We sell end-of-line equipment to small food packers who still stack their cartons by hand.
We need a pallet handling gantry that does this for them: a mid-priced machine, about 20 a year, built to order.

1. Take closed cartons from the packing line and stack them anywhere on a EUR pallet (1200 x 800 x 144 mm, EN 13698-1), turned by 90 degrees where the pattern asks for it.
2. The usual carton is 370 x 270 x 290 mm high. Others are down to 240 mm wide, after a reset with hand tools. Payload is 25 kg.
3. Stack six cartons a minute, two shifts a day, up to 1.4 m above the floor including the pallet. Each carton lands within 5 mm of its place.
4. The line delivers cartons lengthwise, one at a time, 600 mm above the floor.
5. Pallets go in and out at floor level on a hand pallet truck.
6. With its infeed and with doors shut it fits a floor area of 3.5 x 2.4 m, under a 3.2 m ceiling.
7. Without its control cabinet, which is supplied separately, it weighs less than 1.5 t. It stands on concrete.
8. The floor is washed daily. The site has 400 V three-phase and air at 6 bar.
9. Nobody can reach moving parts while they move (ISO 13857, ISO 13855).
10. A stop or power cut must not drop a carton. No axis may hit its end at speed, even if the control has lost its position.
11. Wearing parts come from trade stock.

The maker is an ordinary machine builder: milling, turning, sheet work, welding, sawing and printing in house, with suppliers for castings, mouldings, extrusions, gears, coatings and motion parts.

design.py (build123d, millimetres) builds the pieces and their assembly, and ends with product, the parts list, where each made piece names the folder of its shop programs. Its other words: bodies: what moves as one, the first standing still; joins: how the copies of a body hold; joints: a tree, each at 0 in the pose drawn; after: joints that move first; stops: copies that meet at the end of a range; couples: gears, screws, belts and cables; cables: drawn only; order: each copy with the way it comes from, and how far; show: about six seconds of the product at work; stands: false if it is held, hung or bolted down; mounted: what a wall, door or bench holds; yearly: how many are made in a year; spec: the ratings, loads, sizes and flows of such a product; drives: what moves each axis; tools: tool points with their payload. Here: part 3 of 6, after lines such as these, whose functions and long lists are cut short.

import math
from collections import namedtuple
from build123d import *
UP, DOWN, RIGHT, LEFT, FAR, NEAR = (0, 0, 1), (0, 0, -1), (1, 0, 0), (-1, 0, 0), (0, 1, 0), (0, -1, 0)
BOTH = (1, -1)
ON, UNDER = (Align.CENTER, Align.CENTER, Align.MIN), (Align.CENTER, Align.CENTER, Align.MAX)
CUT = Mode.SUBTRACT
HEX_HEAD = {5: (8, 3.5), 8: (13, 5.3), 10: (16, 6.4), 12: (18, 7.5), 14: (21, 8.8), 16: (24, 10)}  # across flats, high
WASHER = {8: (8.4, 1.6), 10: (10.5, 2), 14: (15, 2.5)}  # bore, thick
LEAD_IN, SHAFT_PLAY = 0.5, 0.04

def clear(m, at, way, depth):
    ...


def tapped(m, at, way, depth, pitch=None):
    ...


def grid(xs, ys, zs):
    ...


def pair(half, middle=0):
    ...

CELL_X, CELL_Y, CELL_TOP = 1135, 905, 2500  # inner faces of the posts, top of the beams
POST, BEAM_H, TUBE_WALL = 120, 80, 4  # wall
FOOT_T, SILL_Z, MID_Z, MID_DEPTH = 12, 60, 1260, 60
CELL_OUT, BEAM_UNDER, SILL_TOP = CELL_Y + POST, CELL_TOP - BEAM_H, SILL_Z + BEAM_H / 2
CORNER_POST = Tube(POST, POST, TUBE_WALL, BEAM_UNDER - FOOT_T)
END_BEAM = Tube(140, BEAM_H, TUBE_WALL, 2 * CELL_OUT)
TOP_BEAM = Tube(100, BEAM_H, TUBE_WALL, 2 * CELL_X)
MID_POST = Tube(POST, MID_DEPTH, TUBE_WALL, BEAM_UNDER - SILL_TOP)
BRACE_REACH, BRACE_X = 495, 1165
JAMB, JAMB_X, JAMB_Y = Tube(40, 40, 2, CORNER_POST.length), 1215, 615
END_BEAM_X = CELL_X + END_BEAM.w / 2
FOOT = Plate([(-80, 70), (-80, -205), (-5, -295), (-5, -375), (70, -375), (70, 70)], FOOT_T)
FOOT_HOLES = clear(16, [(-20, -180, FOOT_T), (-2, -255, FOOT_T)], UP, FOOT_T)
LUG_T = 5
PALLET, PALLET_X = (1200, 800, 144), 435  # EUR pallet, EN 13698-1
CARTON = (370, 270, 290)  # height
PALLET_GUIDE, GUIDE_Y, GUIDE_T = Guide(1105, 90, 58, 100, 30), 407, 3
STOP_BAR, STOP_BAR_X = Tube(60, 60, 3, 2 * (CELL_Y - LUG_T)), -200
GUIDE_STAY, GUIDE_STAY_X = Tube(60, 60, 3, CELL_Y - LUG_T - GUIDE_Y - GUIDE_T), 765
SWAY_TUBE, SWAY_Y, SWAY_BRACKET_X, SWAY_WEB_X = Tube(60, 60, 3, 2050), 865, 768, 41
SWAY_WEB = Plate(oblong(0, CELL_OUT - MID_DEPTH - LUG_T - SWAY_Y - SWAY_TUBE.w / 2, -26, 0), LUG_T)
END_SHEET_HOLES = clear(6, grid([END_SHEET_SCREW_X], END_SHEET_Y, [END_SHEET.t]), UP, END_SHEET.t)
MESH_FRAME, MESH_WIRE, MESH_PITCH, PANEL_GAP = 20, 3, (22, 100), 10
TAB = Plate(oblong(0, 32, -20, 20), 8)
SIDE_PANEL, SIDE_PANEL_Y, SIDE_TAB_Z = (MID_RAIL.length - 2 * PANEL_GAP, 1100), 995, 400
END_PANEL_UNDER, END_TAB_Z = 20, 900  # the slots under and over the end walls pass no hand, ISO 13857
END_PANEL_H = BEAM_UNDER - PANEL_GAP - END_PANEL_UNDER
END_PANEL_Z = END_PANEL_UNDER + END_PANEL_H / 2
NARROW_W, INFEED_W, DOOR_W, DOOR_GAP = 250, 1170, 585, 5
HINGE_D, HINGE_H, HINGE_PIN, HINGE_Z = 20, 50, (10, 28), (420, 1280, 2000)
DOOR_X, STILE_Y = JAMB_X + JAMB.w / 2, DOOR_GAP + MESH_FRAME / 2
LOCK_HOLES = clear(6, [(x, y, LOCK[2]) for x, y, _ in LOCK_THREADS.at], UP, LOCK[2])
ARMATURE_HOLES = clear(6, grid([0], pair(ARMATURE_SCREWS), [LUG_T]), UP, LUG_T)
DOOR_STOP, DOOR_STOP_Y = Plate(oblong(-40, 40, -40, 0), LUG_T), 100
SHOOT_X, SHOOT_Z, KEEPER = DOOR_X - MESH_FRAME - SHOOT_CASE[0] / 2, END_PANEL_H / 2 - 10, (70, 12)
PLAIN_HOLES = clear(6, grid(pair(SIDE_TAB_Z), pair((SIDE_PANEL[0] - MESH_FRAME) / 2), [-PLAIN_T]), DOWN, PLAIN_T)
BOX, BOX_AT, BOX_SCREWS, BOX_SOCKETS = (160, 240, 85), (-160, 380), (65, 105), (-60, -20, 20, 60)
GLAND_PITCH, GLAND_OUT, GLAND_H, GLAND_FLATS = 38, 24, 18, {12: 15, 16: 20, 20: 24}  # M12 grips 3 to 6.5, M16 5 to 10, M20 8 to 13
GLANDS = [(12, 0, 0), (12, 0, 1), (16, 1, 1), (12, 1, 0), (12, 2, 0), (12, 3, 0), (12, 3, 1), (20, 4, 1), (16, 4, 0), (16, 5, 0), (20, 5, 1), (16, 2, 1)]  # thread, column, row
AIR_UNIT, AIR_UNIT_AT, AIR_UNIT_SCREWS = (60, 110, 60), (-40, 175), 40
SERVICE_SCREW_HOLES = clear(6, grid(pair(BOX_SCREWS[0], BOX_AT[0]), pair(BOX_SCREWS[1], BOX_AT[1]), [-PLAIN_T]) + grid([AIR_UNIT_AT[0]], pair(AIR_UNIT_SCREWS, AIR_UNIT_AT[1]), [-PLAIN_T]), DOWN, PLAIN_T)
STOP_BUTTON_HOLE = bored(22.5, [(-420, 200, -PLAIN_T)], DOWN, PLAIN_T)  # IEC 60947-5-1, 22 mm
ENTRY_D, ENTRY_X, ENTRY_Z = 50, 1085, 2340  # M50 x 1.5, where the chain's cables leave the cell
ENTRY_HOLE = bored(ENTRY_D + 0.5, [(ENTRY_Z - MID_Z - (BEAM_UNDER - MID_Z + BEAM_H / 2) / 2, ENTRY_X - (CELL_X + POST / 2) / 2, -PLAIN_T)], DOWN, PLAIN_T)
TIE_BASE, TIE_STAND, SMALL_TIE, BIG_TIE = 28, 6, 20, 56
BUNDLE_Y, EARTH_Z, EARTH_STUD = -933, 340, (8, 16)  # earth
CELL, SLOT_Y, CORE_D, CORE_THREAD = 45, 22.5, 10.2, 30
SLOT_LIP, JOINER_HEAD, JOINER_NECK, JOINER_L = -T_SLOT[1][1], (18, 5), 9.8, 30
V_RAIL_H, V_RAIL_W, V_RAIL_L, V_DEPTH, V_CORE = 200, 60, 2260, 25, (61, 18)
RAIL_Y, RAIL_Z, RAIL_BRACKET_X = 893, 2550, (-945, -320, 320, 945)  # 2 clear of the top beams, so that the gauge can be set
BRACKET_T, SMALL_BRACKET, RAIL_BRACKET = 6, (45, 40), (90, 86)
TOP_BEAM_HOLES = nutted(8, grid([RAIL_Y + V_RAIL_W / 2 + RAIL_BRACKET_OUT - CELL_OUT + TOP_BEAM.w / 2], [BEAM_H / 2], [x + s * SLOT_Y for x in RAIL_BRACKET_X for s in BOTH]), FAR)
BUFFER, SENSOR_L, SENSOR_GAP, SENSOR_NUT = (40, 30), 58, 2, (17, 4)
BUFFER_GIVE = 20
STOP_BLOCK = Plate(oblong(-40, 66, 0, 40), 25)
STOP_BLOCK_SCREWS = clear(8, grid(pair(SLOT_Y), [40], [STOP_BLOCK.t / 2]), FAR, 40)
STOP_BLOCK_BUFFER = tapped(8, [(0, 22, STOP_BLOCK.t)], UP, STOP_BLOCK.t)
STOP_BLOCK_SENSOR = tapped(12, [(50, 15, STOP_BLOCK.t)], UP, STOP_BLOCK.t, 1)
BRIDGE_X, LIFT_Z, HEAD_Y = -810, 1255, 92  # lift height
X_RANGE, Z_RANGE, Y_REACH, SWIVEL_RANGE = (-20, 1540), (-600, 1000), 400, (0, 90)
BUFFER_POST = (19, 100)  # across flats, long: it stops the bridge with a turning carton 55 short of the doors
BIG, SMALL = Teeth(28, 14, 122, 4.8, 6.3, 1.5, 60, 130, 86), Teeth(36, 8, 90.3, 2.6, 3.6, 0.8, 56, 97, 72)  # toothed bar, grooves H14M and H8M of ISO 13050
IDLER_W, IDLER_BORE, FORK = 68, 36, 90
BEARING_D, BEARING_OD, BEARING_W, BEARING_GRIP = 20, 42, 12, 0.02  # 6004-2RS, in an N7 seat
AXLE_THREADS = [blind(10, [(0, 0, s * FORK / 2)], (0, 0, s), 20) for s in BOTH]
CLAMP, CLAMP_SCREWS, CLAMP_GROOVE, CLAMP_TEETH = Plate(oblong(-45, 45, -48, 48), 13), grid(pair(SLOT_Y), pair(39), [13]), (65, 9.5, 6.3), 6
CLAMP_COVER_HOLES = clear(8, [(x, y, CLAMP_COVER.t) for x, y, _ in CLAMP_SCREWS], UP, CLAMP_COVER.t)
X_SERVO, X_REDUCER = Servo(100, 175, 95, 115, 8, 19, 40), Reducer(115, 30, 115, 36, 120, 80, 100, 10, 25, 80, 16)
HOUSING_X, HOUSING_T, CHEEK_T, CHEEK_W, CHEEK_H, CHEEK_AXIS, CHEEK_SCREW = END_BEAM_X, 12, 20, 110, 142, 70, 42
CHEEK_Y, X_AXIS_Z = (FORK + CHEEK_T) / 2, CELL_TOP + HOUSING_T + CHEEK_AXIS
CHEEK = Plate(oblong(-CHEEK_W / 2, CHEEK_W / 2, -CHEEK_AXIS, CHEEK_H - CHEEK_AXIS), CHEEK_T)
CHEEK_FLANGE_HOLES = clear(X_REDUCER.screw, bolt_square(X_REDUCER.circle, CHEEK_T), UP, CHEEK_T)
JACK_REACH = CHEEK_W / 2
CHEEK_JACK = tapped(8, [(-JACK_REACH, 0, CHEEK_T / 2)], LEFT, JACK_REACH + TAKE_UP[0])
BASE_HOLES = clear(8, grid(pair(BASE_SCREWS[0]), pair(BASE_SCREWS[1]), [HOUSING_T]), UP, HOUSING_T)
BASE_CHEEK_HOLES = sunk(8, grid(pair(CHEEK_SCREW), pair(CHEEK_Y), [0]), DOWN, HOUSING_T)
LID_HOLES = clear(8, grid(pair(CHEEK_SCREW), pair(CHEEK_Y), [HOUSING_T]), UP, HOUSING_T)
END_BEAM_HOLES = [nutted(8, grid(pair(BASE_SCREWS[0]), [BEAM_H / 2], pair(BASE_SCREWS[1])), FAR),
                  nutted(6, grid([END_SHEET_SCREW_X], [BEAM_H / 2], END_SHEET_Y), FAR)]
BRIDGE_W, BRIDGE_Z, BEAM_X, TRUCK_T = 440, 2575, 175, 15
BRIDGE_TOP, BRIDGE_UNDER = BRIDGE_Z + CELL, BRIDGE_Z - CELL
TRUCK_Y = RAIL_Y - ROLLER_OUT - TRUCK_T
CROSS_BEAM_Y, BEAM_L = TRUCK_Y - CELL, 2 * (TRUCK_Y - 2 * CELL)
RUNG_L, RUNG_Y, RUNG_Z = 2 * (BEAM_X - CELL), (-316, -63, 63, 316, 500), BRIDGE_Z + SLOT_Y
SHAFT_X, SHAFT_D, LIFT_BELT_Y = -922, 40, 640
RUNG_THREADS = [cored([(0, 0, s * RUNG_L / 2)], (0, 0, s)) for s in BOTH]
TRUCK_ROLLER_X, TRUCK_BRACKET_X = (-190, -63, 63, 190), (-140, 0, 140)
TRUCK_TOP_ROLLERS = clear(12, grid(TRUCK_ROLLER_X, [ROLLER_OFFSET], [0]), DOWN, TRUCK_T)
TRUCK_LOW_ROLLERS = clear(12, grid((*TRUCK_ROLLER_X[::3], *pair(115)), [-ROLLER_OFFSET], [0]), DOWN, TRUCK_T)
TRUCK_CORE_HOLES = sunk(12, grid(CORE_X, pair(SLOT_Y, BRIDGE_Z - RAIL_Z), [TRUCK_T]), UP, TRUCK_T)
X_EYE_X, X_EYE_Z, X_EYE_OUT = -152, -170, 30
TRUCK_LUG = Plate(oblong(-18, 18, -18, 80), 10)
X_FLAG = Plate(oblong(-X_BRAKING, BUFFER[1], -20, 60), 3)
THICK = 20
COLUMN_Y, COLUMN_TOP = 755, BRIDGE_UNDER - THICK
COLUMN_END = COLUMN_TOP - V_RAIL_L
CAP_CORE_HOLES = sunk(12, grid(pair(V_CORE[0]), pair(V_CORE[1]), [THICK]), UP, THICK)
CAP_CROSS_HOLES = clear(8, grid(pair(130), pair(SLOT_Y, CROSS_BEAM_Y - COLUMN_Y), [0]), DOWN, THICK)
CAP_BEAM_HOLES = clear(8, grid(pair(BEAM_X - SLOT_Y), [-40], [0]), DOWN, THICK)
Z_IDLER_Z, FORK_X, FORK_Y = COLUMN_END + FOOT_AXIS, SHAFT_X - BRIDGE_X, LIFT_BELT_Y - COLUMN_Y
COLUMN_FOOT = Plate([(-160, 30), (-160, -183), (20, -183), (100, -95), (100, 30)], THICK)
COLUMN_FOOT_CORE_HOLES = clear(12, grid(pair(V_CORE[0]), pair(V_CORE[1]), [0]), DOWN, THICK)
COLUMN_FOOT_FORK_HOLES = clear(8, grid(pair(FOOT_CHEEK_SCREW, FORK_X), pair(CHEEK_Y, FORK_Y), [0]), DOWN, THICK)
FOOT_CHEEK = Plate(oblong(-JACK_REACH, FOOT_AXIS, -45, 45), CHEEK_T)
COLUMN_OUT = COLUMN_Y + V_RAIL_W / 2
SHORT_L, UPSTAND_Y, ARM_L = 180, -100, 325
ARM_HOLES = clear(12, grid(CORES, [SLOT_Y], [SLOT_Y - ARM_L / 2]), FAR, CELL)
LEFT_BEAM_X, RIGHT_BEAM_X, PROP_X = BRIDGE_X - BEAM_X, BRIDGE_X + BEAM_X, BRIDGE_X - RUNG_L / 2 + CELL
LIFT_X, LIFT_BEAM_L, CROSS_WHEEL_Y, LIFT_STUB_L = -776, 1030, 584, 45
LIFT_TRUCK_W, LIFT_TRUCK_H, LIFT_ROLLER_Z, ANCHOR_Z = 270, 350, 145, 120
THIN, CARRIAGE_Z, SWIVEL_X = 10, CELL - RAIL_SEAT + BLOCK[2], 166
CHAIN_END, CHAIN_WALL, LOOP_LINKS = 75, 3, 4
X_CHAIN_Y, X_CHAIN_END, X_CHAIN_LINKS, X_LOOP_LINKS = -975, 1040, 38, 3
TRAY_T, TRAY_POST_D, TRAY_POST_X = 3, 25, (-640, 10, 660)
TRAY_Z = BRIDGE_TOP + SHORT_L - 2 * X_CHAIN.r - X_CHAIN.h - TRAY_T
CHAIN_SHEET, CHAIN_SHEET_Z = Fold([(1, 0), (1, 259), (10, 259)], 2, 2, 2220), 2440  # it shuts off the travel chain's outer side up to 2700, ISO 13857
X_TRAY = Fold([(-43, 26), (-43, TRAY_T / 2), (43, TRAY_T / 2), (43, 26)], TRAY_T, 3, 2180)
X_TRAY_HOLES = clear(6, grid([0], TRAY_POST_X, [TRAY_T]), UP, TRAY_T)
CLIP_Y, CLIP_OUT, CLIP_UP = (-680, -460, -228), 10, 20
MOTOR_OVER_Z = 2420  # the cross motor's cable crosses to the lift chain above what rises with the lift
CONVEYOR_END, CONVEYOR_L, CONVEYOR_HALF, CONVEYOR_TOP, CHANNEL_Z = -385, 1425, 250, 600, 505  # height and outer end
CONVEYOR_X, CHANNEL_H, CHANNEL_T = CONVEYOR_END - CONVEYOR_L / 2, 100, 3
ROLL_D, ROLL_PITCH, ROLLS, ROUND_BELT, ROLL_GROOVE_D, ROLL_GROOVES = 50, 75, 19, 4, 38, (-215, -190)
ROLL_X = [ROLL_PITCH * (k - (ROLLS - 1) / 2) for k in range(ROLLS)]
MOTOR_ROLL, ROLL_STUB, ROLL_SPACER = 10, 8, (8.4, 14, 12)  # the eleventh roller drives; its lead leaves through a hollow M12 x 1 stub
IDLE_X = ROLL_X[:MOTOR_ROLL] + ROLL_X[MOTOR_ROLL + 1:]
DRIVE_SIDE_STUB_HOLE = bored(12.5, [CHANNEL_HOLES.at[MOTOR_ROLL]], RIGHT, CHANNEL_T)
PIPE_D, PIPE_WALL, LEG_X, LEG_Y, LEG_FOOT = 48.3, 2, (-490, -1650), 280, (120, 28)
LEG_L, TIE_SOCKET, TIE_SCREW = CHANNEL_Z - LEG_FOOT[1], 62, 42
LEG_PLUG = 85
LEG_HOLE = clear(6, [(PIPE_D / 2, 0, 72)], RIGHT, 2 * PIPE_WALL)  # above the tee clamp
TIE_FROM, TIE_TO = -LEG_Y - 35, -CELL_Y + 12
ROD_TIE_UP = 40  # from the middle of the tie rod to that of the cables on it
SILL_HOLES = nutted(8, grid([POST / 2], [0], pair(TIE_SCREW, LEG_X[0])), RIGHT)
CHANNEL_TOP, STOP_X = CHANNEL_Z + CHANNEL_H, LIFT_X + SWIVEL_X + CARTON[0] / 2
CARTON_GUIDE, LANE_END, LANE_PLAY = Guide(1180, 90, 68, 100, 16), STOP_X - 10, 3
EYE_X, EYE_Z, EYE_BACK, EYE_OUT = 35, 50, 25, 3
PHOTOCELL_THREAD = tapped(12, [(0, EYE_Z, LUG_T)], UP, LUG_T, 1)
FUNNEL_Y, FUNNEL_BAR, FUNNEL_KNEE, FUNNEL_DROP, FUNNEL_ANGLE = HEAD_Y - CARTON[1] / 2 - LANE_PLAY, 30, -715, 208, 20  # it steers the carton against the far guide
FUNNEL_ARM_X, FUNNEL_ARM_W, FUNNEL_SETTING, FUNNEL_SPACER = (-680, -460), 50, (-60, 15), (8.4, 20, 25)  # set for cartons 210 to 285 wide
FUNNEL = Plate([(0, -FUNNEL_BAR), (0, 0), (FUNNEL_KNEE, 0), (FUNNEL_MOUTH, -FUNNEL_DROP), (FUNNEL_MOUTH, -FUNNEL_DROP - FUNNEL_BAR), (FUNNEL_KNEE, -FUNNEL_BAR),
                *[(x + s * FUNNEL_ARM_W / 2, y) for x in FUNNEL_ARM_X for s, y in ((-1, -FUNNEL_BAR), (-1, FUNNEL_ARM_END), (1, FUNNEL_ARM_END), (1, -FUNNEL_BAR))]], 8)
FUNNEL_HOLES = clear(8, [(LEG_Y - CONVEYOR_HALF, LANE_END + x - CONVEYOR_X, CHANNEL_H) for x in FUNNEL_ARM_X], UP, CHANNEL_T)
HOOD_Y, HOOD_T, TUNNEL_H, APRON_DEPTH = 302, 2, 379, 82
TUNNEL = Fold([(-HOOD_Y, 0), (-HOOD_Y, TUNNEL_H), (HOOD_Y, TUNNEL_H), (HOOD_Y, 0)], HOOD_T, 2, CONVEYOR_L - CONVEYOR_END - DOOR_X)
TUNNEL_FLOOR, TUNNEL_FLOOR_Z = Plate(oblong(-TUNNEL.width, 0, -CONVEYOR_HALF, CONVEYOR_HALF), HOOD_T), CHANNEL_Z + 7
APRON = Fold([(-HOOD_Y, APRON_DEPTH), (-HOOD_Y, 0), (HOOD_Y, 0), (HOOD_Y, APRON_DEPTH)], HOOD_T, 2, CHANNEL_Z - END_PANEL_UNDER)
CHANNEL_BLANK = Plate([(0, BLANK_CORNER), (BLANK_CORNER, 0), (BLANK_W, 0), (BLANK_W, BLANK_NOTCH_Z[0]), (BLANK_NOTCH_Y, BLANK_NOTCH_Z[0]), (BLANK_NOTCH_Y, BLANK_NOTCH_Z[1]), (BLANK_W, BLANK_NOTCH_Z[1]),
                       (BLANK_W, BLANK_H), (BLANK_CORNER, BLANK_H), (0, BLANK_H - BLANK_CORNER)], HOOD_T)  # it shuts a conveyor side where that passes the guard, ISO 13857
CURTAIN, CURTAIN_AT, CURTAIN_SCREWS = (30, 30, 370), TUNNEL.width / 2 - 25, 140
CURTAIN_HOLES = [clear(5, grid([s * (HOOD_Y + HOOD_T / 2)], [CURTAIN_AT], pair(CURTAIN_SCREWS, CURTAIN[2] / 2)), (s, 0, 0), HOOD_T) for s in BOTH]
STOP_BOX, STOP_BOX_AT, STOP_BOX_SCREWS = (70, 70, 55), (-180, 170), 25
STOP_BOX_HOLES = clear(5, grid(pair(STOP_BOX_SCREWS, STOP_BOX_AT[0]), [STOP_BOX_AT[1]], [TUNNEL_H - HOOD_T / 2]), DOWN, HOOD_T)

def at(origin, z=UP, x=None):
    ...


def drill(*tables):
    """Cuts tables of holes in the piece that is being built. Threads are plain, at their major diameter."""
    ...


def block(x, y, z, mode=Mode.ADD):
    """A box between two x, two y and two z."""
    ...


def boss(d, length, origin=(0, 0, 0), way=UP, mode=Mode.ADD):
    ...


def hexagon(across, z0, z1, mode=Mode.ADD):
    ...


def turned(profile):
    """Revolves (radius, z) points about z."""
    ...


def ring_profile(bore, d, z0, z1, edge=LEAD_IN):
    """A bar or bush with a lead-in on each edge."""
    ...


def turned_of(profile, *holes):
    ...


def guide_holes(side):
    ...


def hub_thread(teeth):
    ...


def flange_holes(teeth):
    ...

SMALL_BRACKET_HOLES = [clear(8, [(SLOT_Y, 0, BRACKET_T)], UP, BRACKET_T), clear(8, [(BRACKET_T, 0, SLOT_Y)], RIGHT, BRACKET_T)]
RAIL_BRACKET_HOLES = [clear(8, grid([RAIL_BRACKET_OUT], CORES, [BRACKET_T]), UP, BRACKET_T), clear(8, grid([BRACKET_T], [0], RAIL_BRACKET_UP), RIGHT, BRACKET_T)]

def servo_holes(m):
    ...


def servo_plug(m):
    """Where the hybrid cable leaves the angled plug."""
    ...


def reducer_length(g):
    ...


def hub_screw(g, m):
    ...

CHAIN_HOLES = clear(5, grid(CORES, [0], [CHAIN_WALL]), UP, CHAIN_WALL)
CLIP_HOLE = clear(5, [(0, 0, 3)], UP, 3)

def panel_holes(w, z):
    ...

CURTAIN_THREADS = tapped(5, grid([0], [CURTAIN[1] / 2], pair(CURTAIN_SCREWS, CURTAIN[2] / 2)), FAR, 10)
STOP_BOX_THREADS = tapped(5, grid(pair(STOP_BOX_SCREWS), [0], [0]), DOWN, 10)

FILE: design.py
def make_light_curtain():
    """Its window looks toward -y."""
    with BuildPart() as bar:
        Box(*CURTAIN, align=ON)
        block(pair(8), (-CURTAIN[1] / 2, 1 - CURTAIN[1] / 2), (8, CURTAIN[2] - 8), CUT)
        drill(CURTAIN_THREADS)
    return bar.part


def make_stop_box():
    h = STOP_BOX[2]
    with BuildPart() as box:
        Box(*STOP_BOX, align=ON)
        fillet(box.edges().filter_by(Axis.Z), 6)
        turned([(0, h), (13, h), (13, h + 18), (20, h + 20), (20, h + 28), (14, h + 34), (0, h + 35)])
        drill(STOP_BOX_THREADS)
    return box.part


def make_tie_mount(d):
    """A self-adhesive base with its tie; the cables run along X."""
    with BuildPart() as mount:
        Box(TIE_BASE, TIE_BASE, 3, align=ON)
        Box(10, 10, TIE_STAND, align=ON)
        boss(d + 3, 5, (-2.5, 0, TIE_STAND + d / 2), RIGHT)
        boss(d, 12, (-6, 0, TIE_STAND + d / 2), RIGHT, CUT)
    return mount.part


def make_rod_tie():
    """A self-adhesive base, curved to lie on the tie rod, with its tie; the cables run along the rod."""
    with BuildPart() as tie:
        block(pair(16), (16, ROD_TIE_UP - SMALL_TIE / 2 - 1), (0, TIE_BASE))
        boss(SMALL_TIE + 3, 5, (0, ROD_TIE_UP, TIE_BASE / 2 - 2.5))
        boss(PIPE_D, TIE_BASE, mode=CUT)
        boss(SMALL_TIE, TIE_BASE, (0, ROD_TIE_UP, 0), mode=CUT)
    return tie.part


def make_cable_entry():
    # The split insert, with a hole that grips each cable, is left off
    return turned_of([(20, -12), (ENTRY_D / 2, -12), (ENTRY_D / 2, 0), (30, 0), (30, 6), (20, 6)])


def make_cable_entry_nut():
    return turned_of(ring_profile(ENTRY_D, 60, 0, 7))


def make_earth_stud():
    # Collar, stud, lugs and nut as one
    with BuildPart() as stud:
        boss(*EARTH_STUD)
        boss(16, 7)
        hexagon(HEX_HEAD[8][0], 7, 13)
    return stud.part


def make_earth_terminal():
    with BuildPart() as terminal:
        Box(16, 16, CLIP_HOLE.depth, align=ON)
        boss(7, 14, (-6, 0, 4), LEFT)
        drill(CLIP_HOLE)
    return terminal.part


BOX_THREADS = tapped(6, grid(pair(BOX_SCREWS[0]), pair(BOX_SCREWS[1]), [0]), DOWN, 10)
AIR_UNIT_THREADS = tapped(6, grid([0], pair(AIR_UNIT_SCREWS), [0]), DOWN, 10)
GLAND_AT = [(BOX[0] / 2, GLAND_PITCH * (column - 2.5), GLAND_OUT + GLAND_PITCH * row) for _, column, row in GLANDS]
EARTH_AT = (-BOX[0] / 2, 100, 62)


def make_connector_box():
    """x up; the keyed sockets for the cabinet's cables stand out through the panel."""
    with BuildPart() as box:
        Box(*BOX, align=ON)
        fillet(box.edges().filter_by(Axis.Z), 6)
        for y in BOX_SOCKETS:
            boss(28, 22, (0, y, 0), DOWN)
            boss(22, 16, (0, y, -22), mode=CUT)
            block((10, 12), pair(1.5, y), (-22, -6))
        for (m, _, _), p in zip(GLANDS, GLAND_AT):
            with BuildSketch(Plane(p, z_dir=RIGHT)):
                RegularPolygon(GLAND_FLATS[m] / 2, 6, major_radius=False)
            extrude(amount=GLAND_H - 4)
            boss(GLAND_FLATS[m] - 2, GLAND_H, p, RIGHT)
        boss(12, 10, EARTH_AT, LEFT)  # earth terminal
        drill(BOX_THREADS)
    return box.part


def make_air_unit():
    with BuildPart() as unit:
        Box(*AIR_UNIT, align=ON)
        for y in pair(28):
            boss(42, 80, (-AIR_UNIT[0] / 2, y, AIR_UNIT[2] / 2), LEFT)  # bowls
            boss(36, 30, (AIR_UNIT[0] / 2, y, AIR_UNIT[2] / 2), RIGHT)  # knobs
            boss(40, 14, (0, y, AIR_UNIT[2]))  # gauges
        boss(20, 25, way=DOWN)  # inlet coupling
        drill(AIR_UNIT_THREADS)
    return unit.part


def make_stop_button():
    return turned_of([(0, -40), (11, -40), (11, 0), (30, 0), (30, 2), (13, 2), (13, 20), (20, 22), (20, 30), (14, 36), (0, 37)])


def make_button_nut():
    return turned_of(ring_profile(22, 30, 0, 6))


def make_tube_plug():
    with BuildPart() as plug:
        with BuildSketch():
            RectangleRounded(END_BEAM.w, END_BEAM.h, 2 * TUBE_WALL)
        extrude(amount=4)
        with BuildSketch():
            RectangleRounded(END_BEAM.w - 2 * TUBE_WALL, END_BEAM.h - 2 * TUBE_WALL, TUBE_WALL)
            Rectangle(END_BEAM.w - 4 * TUBE_WALL, END_BEAM.h - 4 * TUBE_WALL, mode=CUT)
        extrude(amount=-18)
    return plug.part


ROLL_THREADS = [tapped(8, [(0, 0, s * CONVEYOR_HALF)], (0, 0, s), 16) for s in BOTH]


MOTOR_ROLL_END = CONVEYOR_HALF - ROLL_SPACER[2]
MOTOR_ROLL_THREAD = tapped(8, [(0, 0, MOTOR_ROLL_END)], UP, 16)


def roller_profile(top):
    # Tube, bearings and axle as one
    r, half = ROLL_D / 2, ROUND_BELT / 2 + 0.1
    waists = [p for z in ROLL_GROOVES for p in ((r, z - half), (ROLL_GROOVE_D / 2, z - half), (ROLL_GROOVE_D / 2, z + half), (r, z + half))]
    return [(7, -CONVEYOR_HALF), (7, 5 - CONVEYOR_HALF), (r, 5 - CONVEYOR_HALF), *waists, (r, top - 5), (7, top - 5), (7, top), (0, top)]


def make_conveyor_roller():
    return turned_of([(0, -CONVEYOR_HALF), *roller_profile(CONVEYOR_HALF)], *ROLL_THREADS)


def make_motor_roller():
    return turned_of([(0, -CONVEYOR_HALF - ROLL_STUB), (6, -CONVEYOR_HALF - ROLL_STUB), (6, -CONVEYOR_HALF), *roller_profile(MOTOR_ROLL_END)], MOTOR_ROLL_THREAD)


def make_spacer(bore, d, length):
    return turned_of(ring_profile(bore, d, 0, length, 0.3))


def make_round_belt():
    with BuildPart() as belt:
        with BuildSketch():
            SlotCenterToCenter(ROLL_PITCH, ROLL_GROOVE_D + 2 * ROUND_BELT)
            SlotCenterToCenter(ROLL_PITCH, ROLL_GROOVE_D, mode=CUT)
        extrude(amount=ROUND_BELT / 2, both=True)
        chamfer(belt.edges().filter_by(Plane.XY), ROUND_BELT / 4)
    return belt.part


LEG_FOOT_THREAD = tapped(6, [(PIPE_D / 2 - PIPE_WALL, 0, LEG_FOOT[1] + LEG_HOLE.at[0][2])], RIGHT, 18)


def make_leg_foot():
    (d, h), plug = LEG_FOOT, PIPE_D / 2 - PIPE_WALL - 0.1
    return turned_of([(0, 0), (d / 2, 0), (d / 2, 8), (30, h - 4), (30, h), (plug, h), (plug, h + LEG_PLUG - 2), (plug - 2, h + LEG_PLUG), (0, h + LEG_PLUG)], LEG_FOOT_THREAD)


def make_tee_clamp():
    """Round the leg, with a socket toward -Y for the tie rod."""
    with BuildPart() as clamp:
        boss(TIE_SOCKET, TIE_SOCKET, (0, 0, -TIE_SOCKET / 2))
        boss(TIE_SOCKET - 2, 100, way=NEAR)
        boss(PIPE_D, TIE_SOCKET, (0, 0, -TIE_SOCKET / 2), mode=CUT)
        boss(PIPE_D, 100, (0, TIE_FROM + LEG_Y, 0), NEAR, CUT)
    return clamp.part


TIE_BASE_HOLES = clear(8, grid(pair(TIE_SCREW), [0], [10]), UP, 10)


def make_tie_base():
    with BuildPart() as base:
        with BuildSketch():
            SlotOverall(2 * TIE_SCREW + 24, TIE_SOCKET)
        extrude(amount=TIE_BASE_HOLES.depth)
        boss(TIE_SOCKET - 2, 85)
        boss(PIPE_D, 85, (0, 0, TIE_TO + CELL_Y), mode=CUT)
        drill(TIE_BASE_HOLES)
    return base.part


def make_pallet():
    length, wide, high = PALLET
    with BuildPart() as pallet:
        for y, w in ((0, 145), (-350, 100), (350, 100)):
            block(pair(length / 2), pair(w / 2, y), (0, 22))
            for x in (-527.5, 0, 527.5):
                block(pair(72.5, x), pair(w / 2, y), (22, 100))
        for x in (-527.5, 0, 527.5):
            block(pair(72.5, x), pair(wide / 2), (100, 122))
        for y, w in ((0, 145), (-163.75, 100), (163.75, 100), (-327.5, 145), (327.5, 145)):
            block(pair(length / 2), pair(w / 2, y), (122, high))
    return pallet.part


def make_carton():
    with BuildPart() as carton:
        Box(*CARTON, align=ON)
        block(pair(CARTON[0] / 2), pair(1), (CARTON[2] - 2, CARTON[2]), CUT)  # seam of the flaps
    return carton.part


# ---------------------------------------------------------------- Where the copies go

PLACES, BODIES, PLACE_OF = {}, {}, {}


def fit(piece, places, body="frame"):
    """Puts copies of a piece on a body, and gives their names."""
    known = PLACES.setdefault(piece, [])
    names = [f"{piece}-{len(known) + k + 1}" for k in range(len(places))]
    known.extend(places)
    BODIES.setdefault(body, []).extend(names)
    PLACE_OF.update(zip(names, places))
    return names


def on(names, offset=Location()):
    return [PLACE_OF[n] * offset for n in names]


def axis_of(place):
    return place.z_axis.direction


def seats(names, holes, head=None, lift=0):
    """Where screws sit in these holes of these copies; head: the side that a through hole is screwed from."""
    mouths = [place * at(p, holes.way) for place in on(names) for p in holes.at]
    return [(m * at((0, 0, -holes.depth), DOWN) if head and axis_of(m).dot(Vector(head)) < 0 else m) * Pos(0, 0, lift) for m in mouths]


def nuts(screws, grip, along, body="frame", m=8):
    """Slot nuts under screws, in slots that run along that way."""
    return fit(f"Slot nut M{m}", [at(p.position, axis_of(p), along) for p in on(screws, Pos(0, 0, -grip))], body)


def washed(places, m, name, body="frame"):
    """Washers at these places, and the screws that sit on them."""
    washers = fit(f"Washer M{m}", places, body)
    return washers, fit(name, on(washers, Pos(0, 0, WASHER[m][1])), body)


def rivet_nuts(tubes, holes):
    """Rivet nuts in these holes, each with its tube."""
    return [(nut, tube) for tube in tubes for nut in fit(f"Rivet nut M{holes.d}", seats([tube], holes))]


def plate_at(plate, origin, z=UP, x=RIGHT):
    """A plate about the middle of its thickness, so that it may be turned over."""
    return at(origin, z, x) * Pos(0, 0, -plate.t / 2)


def cap(size):
    return "Cap screw M" + size


def button(size):
    return "Button screw M" + size


def sunk_screw(size):
    return "Countersunk screw M" + size


def bolt(size):
    return "Bolt M" + size


def along_x(origin):
    return at(origin, RIGHT, FAR)


def along_y(origin):
    return at(origin, NEAR, RIGHT)


CORNERS = [(a, b) for a in BOTH for b in BOTH]

# ---- Cell
feet = fit("Foot plate", [plate_at(FOOT, (a * (CELL_X + POST / 2), b * (CELL_Y + POST / 2), FOOT_T / 2), (0, 0, a * b), (a, 0, 0)) for a, b in CORNERS])
posts = fit("Corner post", [Pos(a * (CELL_X + POST / 2), b * (CELL_Y + POST / 2), FOOT_T + CORNER_POST.length / 2) for a, b in CORNERS])
jambs = fit("Jamb", [Pos(a * JAMB_X, b * JAMB_Y, FOOT_T + JAMB.length / 2) for a, b in CORNERS])
sills = fit("Far sill", [along_x((0, CELL_Y + POST / 2, SILL_Z))]) + fit("Near sill", [along_x((0, -CELL_Y - POST / 2, SILL_Z))])
mid_posts = fit("Mid post", [Pos(0, b * (CELL_OUT - MID_DEPTH / 2), SILL_TOP + MID_POST.length / 2) for b in BOTH])
BAY_X = (CELL_X + POST / 2) / 2
mid_rails = fit("Mid rail", [along_x((a * BAY_X, b * (CELL_OUT - MID_DEPTH / 2), MID_Z)) for a, b in CORNERS])
end_beams = fit("End beam", [at((a * END_BEAM_X, 0, CELL_TOP - BEAM_H / 2), (0, -a, 0), (a, 0, 0)) for a in BOTH])
top_beams = fit("Top beam", [at((0, b * (CELL_OUT - TOP_BEAM.w / 2), CELL_TOP - BEAM_H / 2), (b, 0, 0), (0, b, 0)) for b in BOTH])
braces = fit("Knee brace", [at((a * BRACE_X, b * (CELL_Y - BRACE_REACH / 2), BEAM_UNDER - BRACE_REACH / 2), (0, -b, 1), (0, -b, -1)) for a, b in CORNERS])
BARS = [(x, b) for x in (STOP_BAR_X, GUIDE_STAY_X) for b in BOTH]
bar_flanges = fit("Bar flange", [along_y((x, b * (CELL_Y - LUG_T / 2) + LUG_T / 2, SILL_Z)) for x, b in BARS])
stop_bar = fit("Stop bar", [along_y((STOP_BAR_X, 0, SILL_Z))])
stays = fit("Guide stay", [along_y((GUIDE_STAY_X, b * (CELL_Y - LUG_T - GUIDE_STAY.length / 2), SILL_Z)) for b in BOTH])
GUIDE_X = STOP_BAR_X + STOP_BAR.w / 2
guides = fit("Far pallet guide", [Pos(GUIDE_X, GUIDE_Y, 0)]) + fit("Near pallet guide", [Pos(GUIDE_X, -GUIDE_Y, 0)])
floor_anchors = fit("Foot anchor", seats(feet, FOOT_HOLES, UP)) + fit("Guide anchor", [p for guide, b in zip(guides, BOTH) for p in seats([guide], guide_holes(b))])
sway_pads = fit("Sway pad", [along_y((a * SWAY_BRACKET_X, CELL_OUT - MID_DEPTH, MID_Z)) for a in BOTH])
sway_webs = fit("Sway web", [plate_at(SWAY_WEB, (a * SWAY_BRACKET_X + s * SWAY_WEB_X, SWAY_Y + SWAY_TUBE.w / 2, MID_Z), RIGHT, FAR) for a, s in CORNERS])
sway_tube = fit("Sway tube", [along_x((0, SWAY_Y, MID_Z))])
tray_posts = fit("Tray post", [Pos(x, X_CHAIN_Y, CELL_TOP) for x in TRAY_POST_X])
chain_sheet = fit("Chain sheet", [at((-20, -CELL_OUT, CHAIN_SHEET_Z), UP, NEAR)])  # it ends short of the cables that come round the beam
door_stop = fit("Door stop", [along_x((DOOR_X - MESH_FRAME - LUG_T, DOOR_STOP_Y, BEAM_UNDER))])
plugs = fit("Tube plug", [at((a * END_BEAM_X, b * CELL_OUT, CELL_TOP - BEAM_H / 2), (0, b, 0), RIGHT) for a, b in CORNERS])
end_sheets = fit("End sheet", [at((a * END_BEAM_X, 0, CELL_TOP), UP, (a, 0, 0)) for a in BOTH])
end_sheet_screws = fit(button("6x16"), seats(end_sheets, END_SHEET_HOLES))
tube_nuts = rivet_nuts(top_beams, TOP_BEAM_HOLES) + rivet_nuts(sills[1:], SILL_HOLES) + [nut for h in END_BEAM_HOLES for nut in rivet_nuts(end_beams, h)]
earth_stud = fit("Earth stud", [at((CELL_X, BUNDLE_Y, EARTH_Z), LEFT)])

# ---- Guards: each panel lies on four tabs that are welded to the uprights beside it
BAY_Z = pair((BEAM_UNDER - MID_Z + BEAM_H / 2) / 2, MID_Z)
MESH_BAYS = [(a, b, z) for a, b in CORNERS for z in BAY_Z if (a, b) != (1, -1)]
side_panels = fit("Side panel", [at((a * BAY_X, b * SIDE_PANEL_Y, z), (0, b, 0), (-b, 0, 0)) for a, b, z in MESH_BAYS])
blank_strips = fit("Blank strip", [at((a * BAY_X, SIDE_PANEL_Y + MESH_FRAME, z - s * SIDE_PANEL[1] / 2), FAR, (-s, 0, 0)) for (a, s), z in zip(CORNERS, BAY_Z * 2)])
upper_panel, service_panel = [fit(name, [at((BAY_X, -SIDE_PANEL_Y, z), FAR, UP)]) for name, z in zip(("Upper panel", "Service panel"), BAY_Z)]
NARROW_Y = CELL_Y - PANEL_GAP - NARROW_W / 2
narrow_panels = fit("Narrow panel", [at((a * JAMB_X, b * NARROW_Y, END_PANEL_Z), (a, 0, 0), (0, a, 0)) for a, b in CORNERS])
infeed_panel = fit("Infeed panel", [at((-JAMB_X, 0, END_PANEL_Z), LEFT, NEAR)])


def tabs(panel, w, z, left, right):
    """The tabs of one opening, each with the upright that it is welded to."""
    return [(fit("Panel tab", [panel * at((s * (w / 2 + PANEL_GAP), y, -TAB.t), UP, (-s, 0, 0))])[0], upright) for s, upright in ((-1, left), (1, right)) for y in pair(z)]


post_at, jamb_at, mid_post_at = dict(zip(CORNERS, posts)), dict(zip(CORNERS, jambs)), dict(zip(BOTH, mid_posts))
tab_welds = [w for a, b in CORNERS for z in BAY_Z for w in tabs(at((a * BAY_X, b * SIDE_PANEL_Y, z), (0, b, 0), (a, 0, 0)), SIDE_PANEL[0], SIDE_TAB_Z, mid_post_at[b], post_at[a, b])]
tab_welds += [w for a, b in CORNERS for w in tabs(at((a * JAMB_X, b * NARROW_Y, END_PANEL_Z), (a, 0, 0), (0, b, 0)), NARROW_W, END_TAB_Z, jamb_at[a, b], post_at[a, b])]
tab_welds += tabs(PLACE_OF[infeed_panel[0]], INFEED_W, END_TAB_Z, jamb_at[-1, 1], jamb_at[-1, -1])
panel_screws = fit(button("6x30"), seats(side_panels, panel_holes(SIDE_PANEL[0], SIDE_TAB_Z)) + seats(narrow_panels, panel_holes(NARROW_W, END_TAB_Z)) + seats(infeed_panel, panel_holes(INFEED_W, END_TAB_Z)))
panel_screws += fit(button("6x10"), seats(upper_panel + service_panel, PLAIN_HOLES))
DOORS = dict(zip(BOTH, ("far door", "near door")))
HINGE_X, HINGE_Y = DOOR_X + HINGE_D / 2, DOOR_GAP + DOOR_W + DOOR_GAP / 2
doors = {b: fit("Door", [at((JAMB_X, b * (DOOR_GAP + DOOR_W / 2), END_PANEL_Z), RIGHT, (0, -b, 0))], DOORS[b]) for b in BOTH}
hinge_pins = {b: fit("Hinge pin", [Pos(HINGE_X, b * HINGE_Y, z) * Rot(0, 0, 45 - 45 * b) for z in HINGE_Z]) for b in BOTH}
hinge_sockets = {b: fit("Hinge socket", [Pos(HINGE_X, b * HINGE_Y, z) * Rot(0, 0, 45 + 45 * b) for z in HINGE_Z], DOORS[b]) for b in BOTH}
armature = fit("Lock armature", [at((DOOR_X - MESH_FRAME, -STILE_Y, END_PANEL_Z), LEFT, FAR)], DOORS[-1])
armature_screws = fit("One-way screw M6x16", seats(armature, ARMATURE_HOLES), DOORS[-1])
lock_plate = fit("Lock plate", [at((DOOR_X - MESH_FRAME, DOOR_GAP, END_PANEL_Z), LEFT, FAR)], DOORS[1])
lock = fit("Door lock", on(lock_plate, Pos(0, 0, LUG_T)), DOORS[1])
lock_screws = fit("One-way screw M6x35", seats(lock, LOCK_HOLES), DOORS[1])
SHOOTS = dict(zip(BOTH, ("top bolt", "floor bolt")))
shoot_cases = fit("Shoot bolt case", [at((SHOOT_X, STILE_Y, END_PANEL_Z + s * SHOOT_Z), (0, 0, s), LEFT) for s in BOTH], DOORS[1])
shoot_bolts = [fit("Shoot bolt", [place], SHOOTS[s])[0] for s, place in zip(BOTH, on(shoot_cases))]
keeper = fit("Floor keeper", [Pos(SHOOT_X, STILE_Y, 0)])
DOOR_RAIL_Z = END_PANEL_Z + END_PANEL_H / 6
box = fit("Connector box", on(service_panel, Pos(*BOX_AT)))
air_unit = fit("Air unit", on(service_panel, Pos(*AIR_UNIT_AT)))
service_screws = fit(button("6x10"), seats(service_panel, SERVICE_SCREW_HOLES))
stop_button = fit("Stop button", seats(upper_panel, STOP_BUTTON_HOLE))
stop_button_nut = fit("Stop button nut", seats(upper_panel, STOP_BUTTON_HOLE, FAR))
entry, entry_nut = fit("Cable entry", seats(upper_panel, ENTRY_HOLE)), fit("Cable entry nut", seats(upper_panel, ENTRY_HOLE, FAR))
TIE_Y, SILL_TIE_Y, BEAM_TIE_X, BEAM_TIE_Z, POST_TIE_X = -948, -928, -1172, 2445, 1198
ties = [*[(fit("Bundle tie", [at((CELL_X, BUNDLE_Y, z), LEFT, UP)])[0], post_at[1, -1]) for z in (1000, 1350, 1750, 2150)],
        *[(fit("Cable tie", [at((x, TIE_Y, BEAM_UNDER), DOWN, RIGHT)])[0], top_beams[1]) for x in (-800, -300, 300, 800)],
        *[(fit("Cable tie", [Pos(x, SILL_TIE_Y, SILL_TOP)])[0], sills[1]) for x in (-300, 300, 750)],
        *[(fit("Cable tie", [at((CELL_X, y, BEAM_TIE_Z), LEFT, FAR)])[0], end_beams[0]) for y in range(-750, 751, 300)],
        *[(fit("Cable tie", [at((POST_TIE_X, CELL_Y, z), NEAR, UP)])[0], post_at[1, 1]) for z in (2250, 1750)],
        (fit("Cable tie", [at((BEAM_TIE_X, -560, CELL_TOP), UP, FAR)])[0], end_beams[1])]
door_ties = fit("Cable tie", [at((DOOR_X - MESH_FRAME, y, DOOR_RAIL_Z), LEFT, FAR) for y in (450, 180)], DOORS[1])

# ---- Infeed conveyor, pallet and cartons
channels = [fit(name, [at((CONVEYOR_X, b * CONVEYOR_HALF, CHANNEL_Z), UP, (0, b, 0))])[0] for b, name in zip(BOTH, ("Conveyor side", "Conveyor drive side"))]
ROLL_Z = CONVEYOR_TOP - ROLL_D / 2
motor_roll, rolls = fit("Motor roller", [at((CONVEYOR_X + ROLL_X[MOTOR_ROLL], 0, ROLL_Z), FAR)]), fit("Conveyor roller", [at((CONVEYOR_X + x, 0, ROLL_Z), FAR) for x in IDLE_X])
roll_spacer, roll_nut = fit("Roller spacer", on(motor_roll, Pos(0, 0, MOTOR_ROLL_END))), fit("Fine nut", seats(channels[1:], DRIVE_SIDE_STUB_HOLE))
round_belts = fit("Round belt", [along_y((CONVEYOR_X + x + ROLL_PITCH / 2, ROLL_GROOVES[k % 2], ROLL_Z)) for k, x in enumerate(ROLL_X[:-1])])
roll_screws = fit(bolt("8x16"), [p for h in ROLL_THREADS for p in seats(rolls, h, lift=CHANNEL_T)]) + fit(bolt("8x25"), seats(motor_roll, MOTOR_ROLL_THREAD, lift=ROLL_SPACER[2] + CHANNEL_T))
LEGS = grid(LEG_X, pair(LEG_Y), [0])
legs, leg_feet = fit("Conveyor leg", [Pos(x, y, LEG_FOOT[1]) for x, y, _ in LEGS]), fit("Leg foot", [Pos(p) for p in LEGS])
leg_screws = fit(button("6x16"), seats(legs, LEG_HOLE))
tunnel = fit("Infeed tunnel", [at((-DOOR_X - TUNNEL.width / 2, 0, CHANNEL_TOP), UP, FAR)])
tunnel_floor = fit("Infeed floor", [Pos(-DOOR_X, 0, TUNNEL_FLOOR_Z)])
CURTAIN_X, CURTAIN_Y = -DOOR_X - TUNNEL.width / 2 - CURTAIN_AT, HOOD_Y - (HOOD_T + CURTAIN[1]) / 2
curtains = fit("Light curtain", [at((CURTAIN_X, b * CURTAIN_Y, CHANNEL_TOP), UP, (b, 0, 0)) for b in BOTH])
stop_box = fit("Stop box", on(tunnel, Pos(*STOP_BOX_AT, TUNNEL_H + HOOD_T / 2)))
curtain_screws, stop_box_screws = fit(button("5x10"), [p for h in CURTAIN_HOLES for p in seats(tunnel, h)]), fit(button("5x10"), seats(tunnel, STOP_BOX_HOLES))
apron = fit("Infeed apron", [along_x((-DOOR_X - APRON_DEPTH, 0, CHANNEL_Z - APRON.width / 2))])
channel_blanks = fit("Channel blank", [plate_at(CHANNEL_BLANK, (-JAMB_X - HOOD_T / 2, b * (CONVEYOR_HALF + CHANNEL_T), CHANNEL_Z + CHANNEL_T), (b, 0, 0), (0, b, 0)) for b in BOTH])
carton_stop = fit("Carton stop", [Pos(STOP_X, 0, CHANNEL_TOP)])
carton_guide = fit("Carton guide", [at((LANE_END, HEAD_Y + CARTON[1] / 2, CHANNEL_TOP), UP, LEFT)])
funnel = fit("Funnel guide", [Pos(LANE_END, FUNNEL_Y, CHANNEL_TOP + FUNNEL_SPACER[2])])
funnel_spacers, funnel_nuts = fit("Guide spacer", seats(channels[1:], FUNNEL_HOLES)), fit("Nylon nut M8", seats(channels[1:], FUNNEL_HOLES, DOWN))
funnel_washers, funnel_bolts = washed(on(funnel_spacers, Pos(0, 0, FUNNEL_SPACER[2] + FUNNEL.t)), 8, bolt("8x50"))
photocell_lug = fit("Photocell lug", on(carton_guide, along_y((EYE_X, -EYE_BACK - EYE_OUT, 0))))
photocell, photocell_nut = fit("Photocell", seats(photocell_lug, PHOTOCELL_THREAD, NEAR, EYE_OUT)), fit("Fine nut", seats(photocell_lug, PHOTOCELL_THREAD))
tee = fit("Tee clamp", [Pos(LEG_X[0], -LEG_Y, SILL_Z)])

tie_rod = fit("Tie rod", [along_y((LEG_X[0], TIE_FROM, SILL_Z))])
rod_ties = fit("Rod tie", [along_y((LEG_X[0], y, SILL_Z)) for y in (-450, -730)])
tie_base = fit("Tie base", [at((LEG_X[0], -CELL_Y, SILL_Z), FAR, RIGHT)])
tie_screws = fit(cap("8x25"), seats(tie_base, TIE_BASE_HOLES))
pallet = fit("Pallet", [Pos(PALLET_X, 0, 0)])
STACK_X = PALLET_X + PALLET[0] / 2 - CARTON[0] / 2 - 28
stacked = fit("Carton", [Pos(STACK_X, y, PALLET[2]) for y in (0, -CARTON[1] - 2)])
carton = fit("Carton", [Pos(LIFT_X + SWIVEL_X, HEAD_Y, CONVEYOR_TOP)], "carton")


# ---- Assemblies that come more than once
def stops(places, body, posted=0):
    """Stop blocks on a rail's face, each with its buffer and screws; the first buffers may stand on posts."""
    blocks = fit("Stop block", places, body)
    bases = seats(blocks[:posted], STOP_BLOCK_BUFFER, lift=BUFFER_POST[1]) + seats(blocks[posted:], STOP_BLOCK_BUFFER)
    return blocks, fit("Buffer", bases, body), fit(cap("8x50"), seats(blocks, STOP_BLOCK_SCREWS), body)


def end_switches(blocks, body):
    """Photocells that see the truck before it meets the buffers, and their lock nuts."""
    return fit("Photocell", seats(blocks, STOP_BLOCK_SENSOR, lift=BUFFER[1] - BUFFER_GIVE), body), fit("Fine nut", seats(blocks, STOP_BLOCK_SENSOR), body)


def stop_at(tip, way, inward):
    """A stop block whose buffer ends at tip (on the rail's face) and points that way."""
    return at(tip, way, Vector(inward).cross(Vector(way))) * Pos(0, 0, -BUFFER[1] - STOP_BLOCK.t)


def flanged(wheels, teeth, sides, body):
    """The steps that screw flanges to these sides of toothed wheels."""
    places = [place * at((0, 0, s * teeth.width / 2), (0, 0, s), (s, 0, 0)) for place in on(wheels) for s in sides]
    flanges = fit("Wheel flange" if teeth == BIG else "Transfer flange", places, body)
    return screw(flanges, 40) + screw(fit(button("5x10"), seats(flanges, flange_holes(teeth)), body))


def drive_pulley(name, place, body, shaft_d):
    """A pulley with its flanges, and the support bearing on its free end."""
    wheel_body, seat = name.lower(), place * at((0, 0, -FORK / 2), DOWN)
    wheel, inner, outer = fit(name, [place], wheel_body), fit("Support inner ring", [seat], wheel_body), fit("Support outer ring", [seat], body)
    steps = [put(wheel), *flanged(wheel, BIG, BOTH, wheel_body), put(inner + outer, axis_of(seat), 40)]
    return dict(wheel=wheel[0], group=group(wheel_body, *steps), set_screw=set_screws(wheel, hub_thread(BIG), shaft_d, wheel_body, 16), joins=joined(inner, wheel, "press"))


def idler(place, body, wheel_body):
    """An idler with its bearings, axle and spacers: its copies by name, the steps that build it, and its joins."""
    ends = [place, place * Rot(180, 0, 0)]
    rings = [end * Pos(0, 0, IDLER_W / 2 - BEARING_W) for end in ends]
    wheel, axle = fit("Idler", [place], wheel_body), fit("Idler axle", [place], body)
    outer, inner = fit("Bearing outer ring", rings, wheel_body), fit("Bearing inner ring", rings, body)
    spacers = fit("Idler spacer", [end * Pos(0, 0, IDLER_W / 2) for end in ends], body)
    steps = [put(wheel), *flanged(wheel, BIG, BOTH, wheel_body), put(axle, axis_of(place), 120), *[put(list(both), axis_of(end), 60) for *both, end in zip(outer, inner, ends)], *screw(spacers)]
    return dict(wheel=wheel[0], axle=axle, group=group(wheel_body, *steps), joins=joined(outer, wheel * 2, "press"))


def gearmotor(name, place, g, m, body, output_body, turn=0):
    """A reducer and its servo on a mounting face: the fixed and turning parts, and the servo's screws."""
    rotor_body, motor = name.lower() + " rotor", place * Pos(0, 0, reducer_length(g)) * Rot(0, 0, turn)
    parts = {part: fit(f"{name} reducer {part}", [place], home)[0] for part, home in (("nose", body), ("ring", body), ("adapter", body), ("output", output_body), ("sun", rotor_body))}
    case, rotor = fit(f"{name} servo", [motor], body), fit(f"{name} rotor", [motor], rotor_body)
    screws = fit(cap(f"{m.screw}x{25 if m.screw > 5 else 20}"), seats(case, servo_holes(m)), body)
    screws += fit(cap("5x16"), seats([parts["sun"]], hub_screw(g, m)), rotor_body)
    return dict(parts, reducer=list(parts.values()), servo=case + rotor, screws=screws, plug=tuple((motor * Pos(servo_plug(m))).position), way=axis_of(place))


def put(names, way=UP, travel=300):
    return {"put": names, "from": [round(v, 6) for v in Vector(way)], "travel": travel}


def moved(names, *path):
    return {"put": names, "path": path}


def group(name, *steps):
    return {"group": name, "steps": steps}


def screw(names, travel=None):
    """Steps that bring copies in along their own axes."""
    ways = {}
    for n in names:
        ways.setdefault(tuple(round(v, 6) + 0 for v in axis_of(PLACE_OF[n])), []).append(n)
    length = max(int(n.rpartition("-")[0].partition("x")[2] or 30) if " M" in n else 30 for n in names)
    return [put(same, way, travel or length + 15) for way, same in ways.items()]


def singly(names, travel=None):
    return [step for n in names for step in screw([n], travel)]


def threaded(names):
    return {"put": names, "in_place": "threaded"}


def joined(these, those, how):
    return [[a, b, how] for a, b in zip(these, those, strict=True)]


def set_screws(hubs, thread, shaft_d, body, length=10):
    """Set screws with their tips on the shaft."""
    return fit(f"Set screw M6x{length}", seats(hubs, thread, lift=shaft_d / 2 - SHAFT_PLAY / 2 + length - thread.depth), body)


def jacks(cheeks, body):
    """Jack screws with their tips on the axle bolts, and their lock nuts."""
    return fit(bolt("8x60"), seats(cheeks, CHEEK_JACK, lift=60 + 5 - JACK_REACH), body), fit("Lock nut M8", seats(cheeks, CHEEK_JACK), body)


def axle_bolts(wheel, grip, body):
    """The steps that put a washer and a bolt on each end of an idler's axle."""
    washers, bolts = washed([p for h in AXLE_THREADS for p in seats(wheel["axle"], h, lift=grip)], 10, bolt(f"10x{35 if grip > HOUSING_T else 25}"), body)
    return screw(washers) + screw(bolts)


def chain_screws(chain, body, size):
    return fit(button(size), seats(chain, CHAIN_HOLES), body)


def chain_bolts(chain, body, sheet):
    """The steps that bolt a chain's end bracket to folded sheet."""
    screws = chain_screws(chain, body, "5x16")
    return screw(screws) + singly(fit("Nylon nut M5", on(screws, at((0, 0, -CHAIN_WALL - sheet.t), DOWN)), body), 20)


# ---- Travel axis
rails = fit("V rail", [at((0, b * RAIL_Y, RAIL_Z), RIGHT, UP) for b in BOTH])
rail_brackets = fit("Rail bracket", [at((x, b * (RAIL_Y + V_RAIL_W / 2), CELL_TOP), UP, (0, b, 0)) for b in BOTH for x in RAIL_BRACKET_X])
rail_washers, rail_foot_screws = washed(seats(rail_brackets, RAIL_BRACKET_HOLES[0]), 8, cap("8x25"))
rail_screws = fit(cap("8x16"), seats(rail_brackets, RAIL_BRACKET_HOLES[1]))
X_STOP = BRIDGE_X + X_RANGE[1] + BRIDGE_W / 2 + BUFFER_POST[1]
x_blocks, x_buffers, x_stop_screws = stops([stop_at((a * X_STOP, b * (RAIL_Y - V_RAIL_W / 2), RAIL_Z), (-a, 0, 0), (0, -b, 0)) for a, b in CORNERS], "frame", posted=2)
x_posts = fit("Buffer post", seats(x_blocks[:2], STOP_BLOCK_BUFFER))
x_sensors, x_sensor_nuts = end_switches(x_blocks[1::2], "frame")
x_flags = fit("Travel flag", [plate_at(X_FLAG, (BRIDGE_X + X_EYE_X + end, TOP_BEAM.w - CELL_OUT + X_FLAG.t / 2, RAIL_Z + X_EYE_Z), (0, -a, 0), (a, 0, 0)) for a, end in zip((-1, 1), X_RANGE)])
rail_nuts = nuts(rail_screws, BRACKET_T, RIGHT) + nuts(x_stop_screws, STOP_BLOCK_SCREWS.depth, RIGHT)
X_WHEELS = {a: (a * HOUSING_X, 0, X_AXIS_Z) for a in BOTH}
bases = fit("Housing base", [Pos(a * HOUSING_X, 0, CELL_TOP) for a in BOTH])
x_cheeks = fit("Idler cheek", [plate_at(CHEEK, (a * HOUSING_X, b * CHEEK_Y, X_AXIS_Z), NEAR) for a, b in CORNERS[:2]])
x_bearing_cheek = fit("Bearing cheek", [plate_at(CHEEK, (-HOUSING_X, CHEEK_Y, X_AXIS_Z), NEAR)])
x_drive_cheek = fit("Drive cheek", [plate_at(CHEEK, (-HOUSING_X, -CHEEK_Y, X_AXIS_Z), NEAR)])
lids = fit("Housing lid", [Pos(a * HOUSING_X, 0, CELL_TOP + HOUSING_T + CHEEK_H) for a in BOTH])
base_screws, lid_screws = fit(bolt("8x25"), seats(bases, BASE_HOLES)), fit(bolt("8x25"), seats(lids, LID_HOLES))
cheek_screws = fit(sunk_screw("8x25"), seats(bases, BASE_CHEEK_HOLES))
x_drive = gearmotor("Travel", along_y((-HOUSING_X, -FORK / 2 - CHEEK_T, X_AXIS_Z)), X_REDUCER, X_SERVO, "frame", "travel pulley", 90)
x_flange_screws = fit(bolt("10x35"), seats(x_drive_cheek, CHEEK_FLANGE_HOLES, FAR))  # low heads, since the screws of the pulley's flange pass over them
x_pulley = drive_pulley("Travel pulley", along_y(X_WHEELS[-1]), "frame", X_REDUCER.shaft)
x_idler = idler(along_y(X_WHEELS[1]), "frame", "travel idler")
x_axle_bolts = axle_bolts(x_idler, CHEEK_T, "frame")
x_jacks, x_jack_nuts = jacks(x_cheeks, "frame")
x_belt = fit("Travel belt", [along_y((0, 0, X_AXIS_Z))])
x_tray = fit("Travel tray", [at((0, X_CHAIN_Y, TRAY_Z), UP, NEAR)])
x_tray_screws = fit(button("6x12"), seats(x_tray, X_TRAY_HOLES))
x_chain = fit("Travel chain", [at((X_CHAIN_END, X_CHAIN_Y, TRAY_Z + TRAY_T), UP, LEFT)])
x_chain_bolts = chain_bolts(x_chain, "frame", X_TRAY)

# ---- Bridge
left_beam, right_beam = fit("Left beam", [along_y((LEFT_BEAM_X, 0, BRIDGE_Z))], "bridge"), fit("Right beam", [along_y((RIGHT_BEAM_X, 0, BRIDGE_Z))], "bridge")
rungs = fit("Rung", [along_x((BRIDGE_X, y, RUNG_Z)) for y in RUNG_Y], "bridge")
rung_screws = fit("Connection screw", [p for h in RUNG_THREADS for p in seats(rungs, h, lift=SLOT_LIP)], "bridge")
cross_beams = fit("Cross beam", [along_x((BRIDGE_X, b * CROSS_BEAM_Y, BRIDGE_Z)) for b in BOTH], "bridge")
trucks = fit("Truck plate", [at((BRIDGE_X, b * TRUCK_Y, RAIL_Z), (0, b, 0), (-b, 0, 0)) for b in BOTH], "bridge")
truck_screws = fit(sunk_screw("12x130"), seats(trucks, TRUCK_CORE_HOLES), "bridge")
truck_brackets = fit("Angle bracket", [at((BRIDGE_X + x, b * TRUCK_Y, BRIDGE_TOP), UP, (0, -b, 0)) for b in BOTH for x in TRUCK_BRACKET_X], "bridge")
truck_bracket_feet, truck_bracket_screws = [fit(cap("8x16"), seats(truck_brackets, h), "bridge") for h in SMALL_BRACKET_HOLES]
top_roller_bolts, low_roller_bolts = [fit(bolt("12x35"), seats(trucks, h), "bridge") for h in (TRUCK_TOP_ROLLERS, TRUCK_LOW_ROLLERS)]
top_rollers, low_rollers = [fit("V roller", on(bolts, at((0, 0, -TRUCK_T), DOWN)), "bridge") for bolts in (top_roller_bolts, low_roller_bolts)]
ARM_Y, UPSTAND_X = SLOT_Y - CROSS_BEAM_Y + CELL, RIGHT_BEAM_X + SLOT_Y
prop = fit("Short profile", [along_y((PROP_X, RUNG_Y[0] - SLOT_Y - SHORT_L / 2, RUNG_Z))], "bridge")
upstand = fit("Short profile", [at((UPSTAND_X, UPSTAND_Y, BRIDGE_TOP + SHORT_L / 2), UP, FAR)], "bridge")
arm_post = fit("Short profile", [Pos(RIGHT_BEAM_X, ARM_Y, BRIDGE_TOP + SHORT_L / 2)], "bridge")
arm = fit("Chain arm", [along_y((RIGHT_BEAM_X, ARM_Y + SLOT_Y - ARM_L / 2, BRIDGE_TOP + SHORT_L + SLOT_Y))], "bridge")
arm_screws = fit(cap("12x70"), seats(arm, ARM_HOLES), "bridge")
prop_bracket = fit("Angle bracket", [at((PROP_X + CELL, RUNG_Y[0] - SLOT_Y, RUNG_Z), NEAR, RIGHT)], "bridge")
upstand_bracket = fit("Angle bracket", [at((UPSTAND_X, UPSTAND_Y - CELL, BRIDGE_TOP), UP, NEAR)], "bridge")
arm_bracket = fit("Angle bracket", [at((UPSTAND_X, ARM_Y + SLOT_Y, BRIDGE_TOP), UP, FAR)], "bridge")
(prop_foot, prop_screw), (upstand_foot, upstand_screw), (arm_foot, arm_screw) = [[fit(cap("8x16"), seats(b, h), "bridge") for h in SMALL_BRACKET_HOLES] for b in (prop_bracket, upstand_bracket, arm_bracket)]
x_clamps = fit("Belt clamp", [Pos(x, 0, BRIDGE_UNDER) * Rot(180, 0, 0) for x in (LEFT_BEAM_X, RIGHT_BEAM_X)], "bridge")
x_covers = fit("Clamp cover", on(x_clamps, Pos(0, 0, CLAMP.t)), "bridge")
x_clamp_screws = fit(cap("8x35"), seats(x_covers, CLAMP_COVER_HOLES), "bridge")
x_loop = fit("Travel chain loop", [at((RIGHT_BEAM_X, X_CHAIN_Y, BRIDGE_TOP + SHORT_L), DOWN, LEFT)], "bridge")
x_loop_screws = chain_screws(x_loop, "bridge", "5x12")
clips = fit("Cable clip", [along_x((RIGHT_BEAM_X + CELL, y, RUNG_Z)) for y in CLIP_Y], "bridge")
column_clip = fit("Cable clip", [along_y((BRIDGE_X + SLOT_Y, -COLUMN_OUT, MOTOR_OVER_Z - CLIP_UP))], "bridge")
earth_terminal = fit("Earth terminal", [along_x((RIGHT_BEAM_X + CELL, -660, BRIDGE_Z - SLOT_Y))], "bridge")
clip_screws, column_clip_screw = [fit(button("5x12"), seats(held, CLIP_HOLE), "bridge") for held in (clips + earth_terminal, column_clip)]

# ---- Columns
columns = fit("V rail", [Pos(BRIDGE_X, b * COLUMN_Y, COLUMN_TOP - V_RAIL_L / 2) for b in BOTH], "bridge")
caps = fit("Column cap", [at((BRIDGE_X, b * COLUMN_Y, COLUMN_TOP), UP, (b, 0, 0)) for b in BOTH], "bridge")
cap_core_screws = fit(sunk_screw("12x45"), seats(caps, CAP_CORE_HOLES), "bridge")
cap_cross_screws, cap_beam_screws = [fit(cap("8x30"), seats(caps, h), "bridge") for h in (CAP_CROSS_HOLES, CAP_BEAM_HOLES)]
column_feet = fit("Column foot", [plate_at(COLUMN_FOOT, (BRIDGE_X, b * COLUMN_Y, COLUMN_END - THICK / 2), (0, 0, b)) for b in BOTH], "bridge")
foot_core_screws = fit(cap("12x45"), seats(column_feet, COLUMN_FOOT_CORE_HOLES, DOWN), "bridge")
foot_fork_screws = fit(cap("8x35"), seats(column_feet, COLUMN_FOOT_FORK_HOLES, DOWN), "bridge")
foot_cheeks = fit("Foot cheek", [plate_at(FOOT_CHEEK, (SHAFT_X, b * LIFT_BELT_Y + s * CHEEK_Y, Z_IDLER_Z), FAR, DOWN) for b, s in CORNERS], "bridge")
SIDES = dict(zip(BOTH, ("far", "near")))
z_idlers = {b: idler(along_y((SHAFT_X, b * LIFT_BELT_Y, Z_IDLER_Z)), "bridge", SIDES[b] + " lift idler") for b in BOTH}
z_axle_bolts = [n for b in BOTH for n in axle_bolts(z_idlers[b], CHEEK_T, "bridge")]
z_jacks, z_jack_nuts = jacks(foot_cheeks, "bridge")
Z_STOPS = {s: LIFT_Z + end + s * LIFT_TRUCK_H / 2 for s, end in zip((-1, 1), Z_RANGE)}
z_blocks, z_buffers, z_stop_screws = stops([stop_at((BRIDGE_X, b * (COLUMN_Y - V_RAIL_W / 2), Z_STOPS[s]), (0, 0, -s), (0, -b, 0)) for s, b in CORNERS], "bridge")
z_sensors, z_sensor_nuts = end_switches(z_blocks[1::2], "bridge")
truck_lug = fit("Truck lug", on(trucks[1:], Pos(X_EYE_X, X_EYE_Z, -TRUCK_LUG.t)), "bridge")
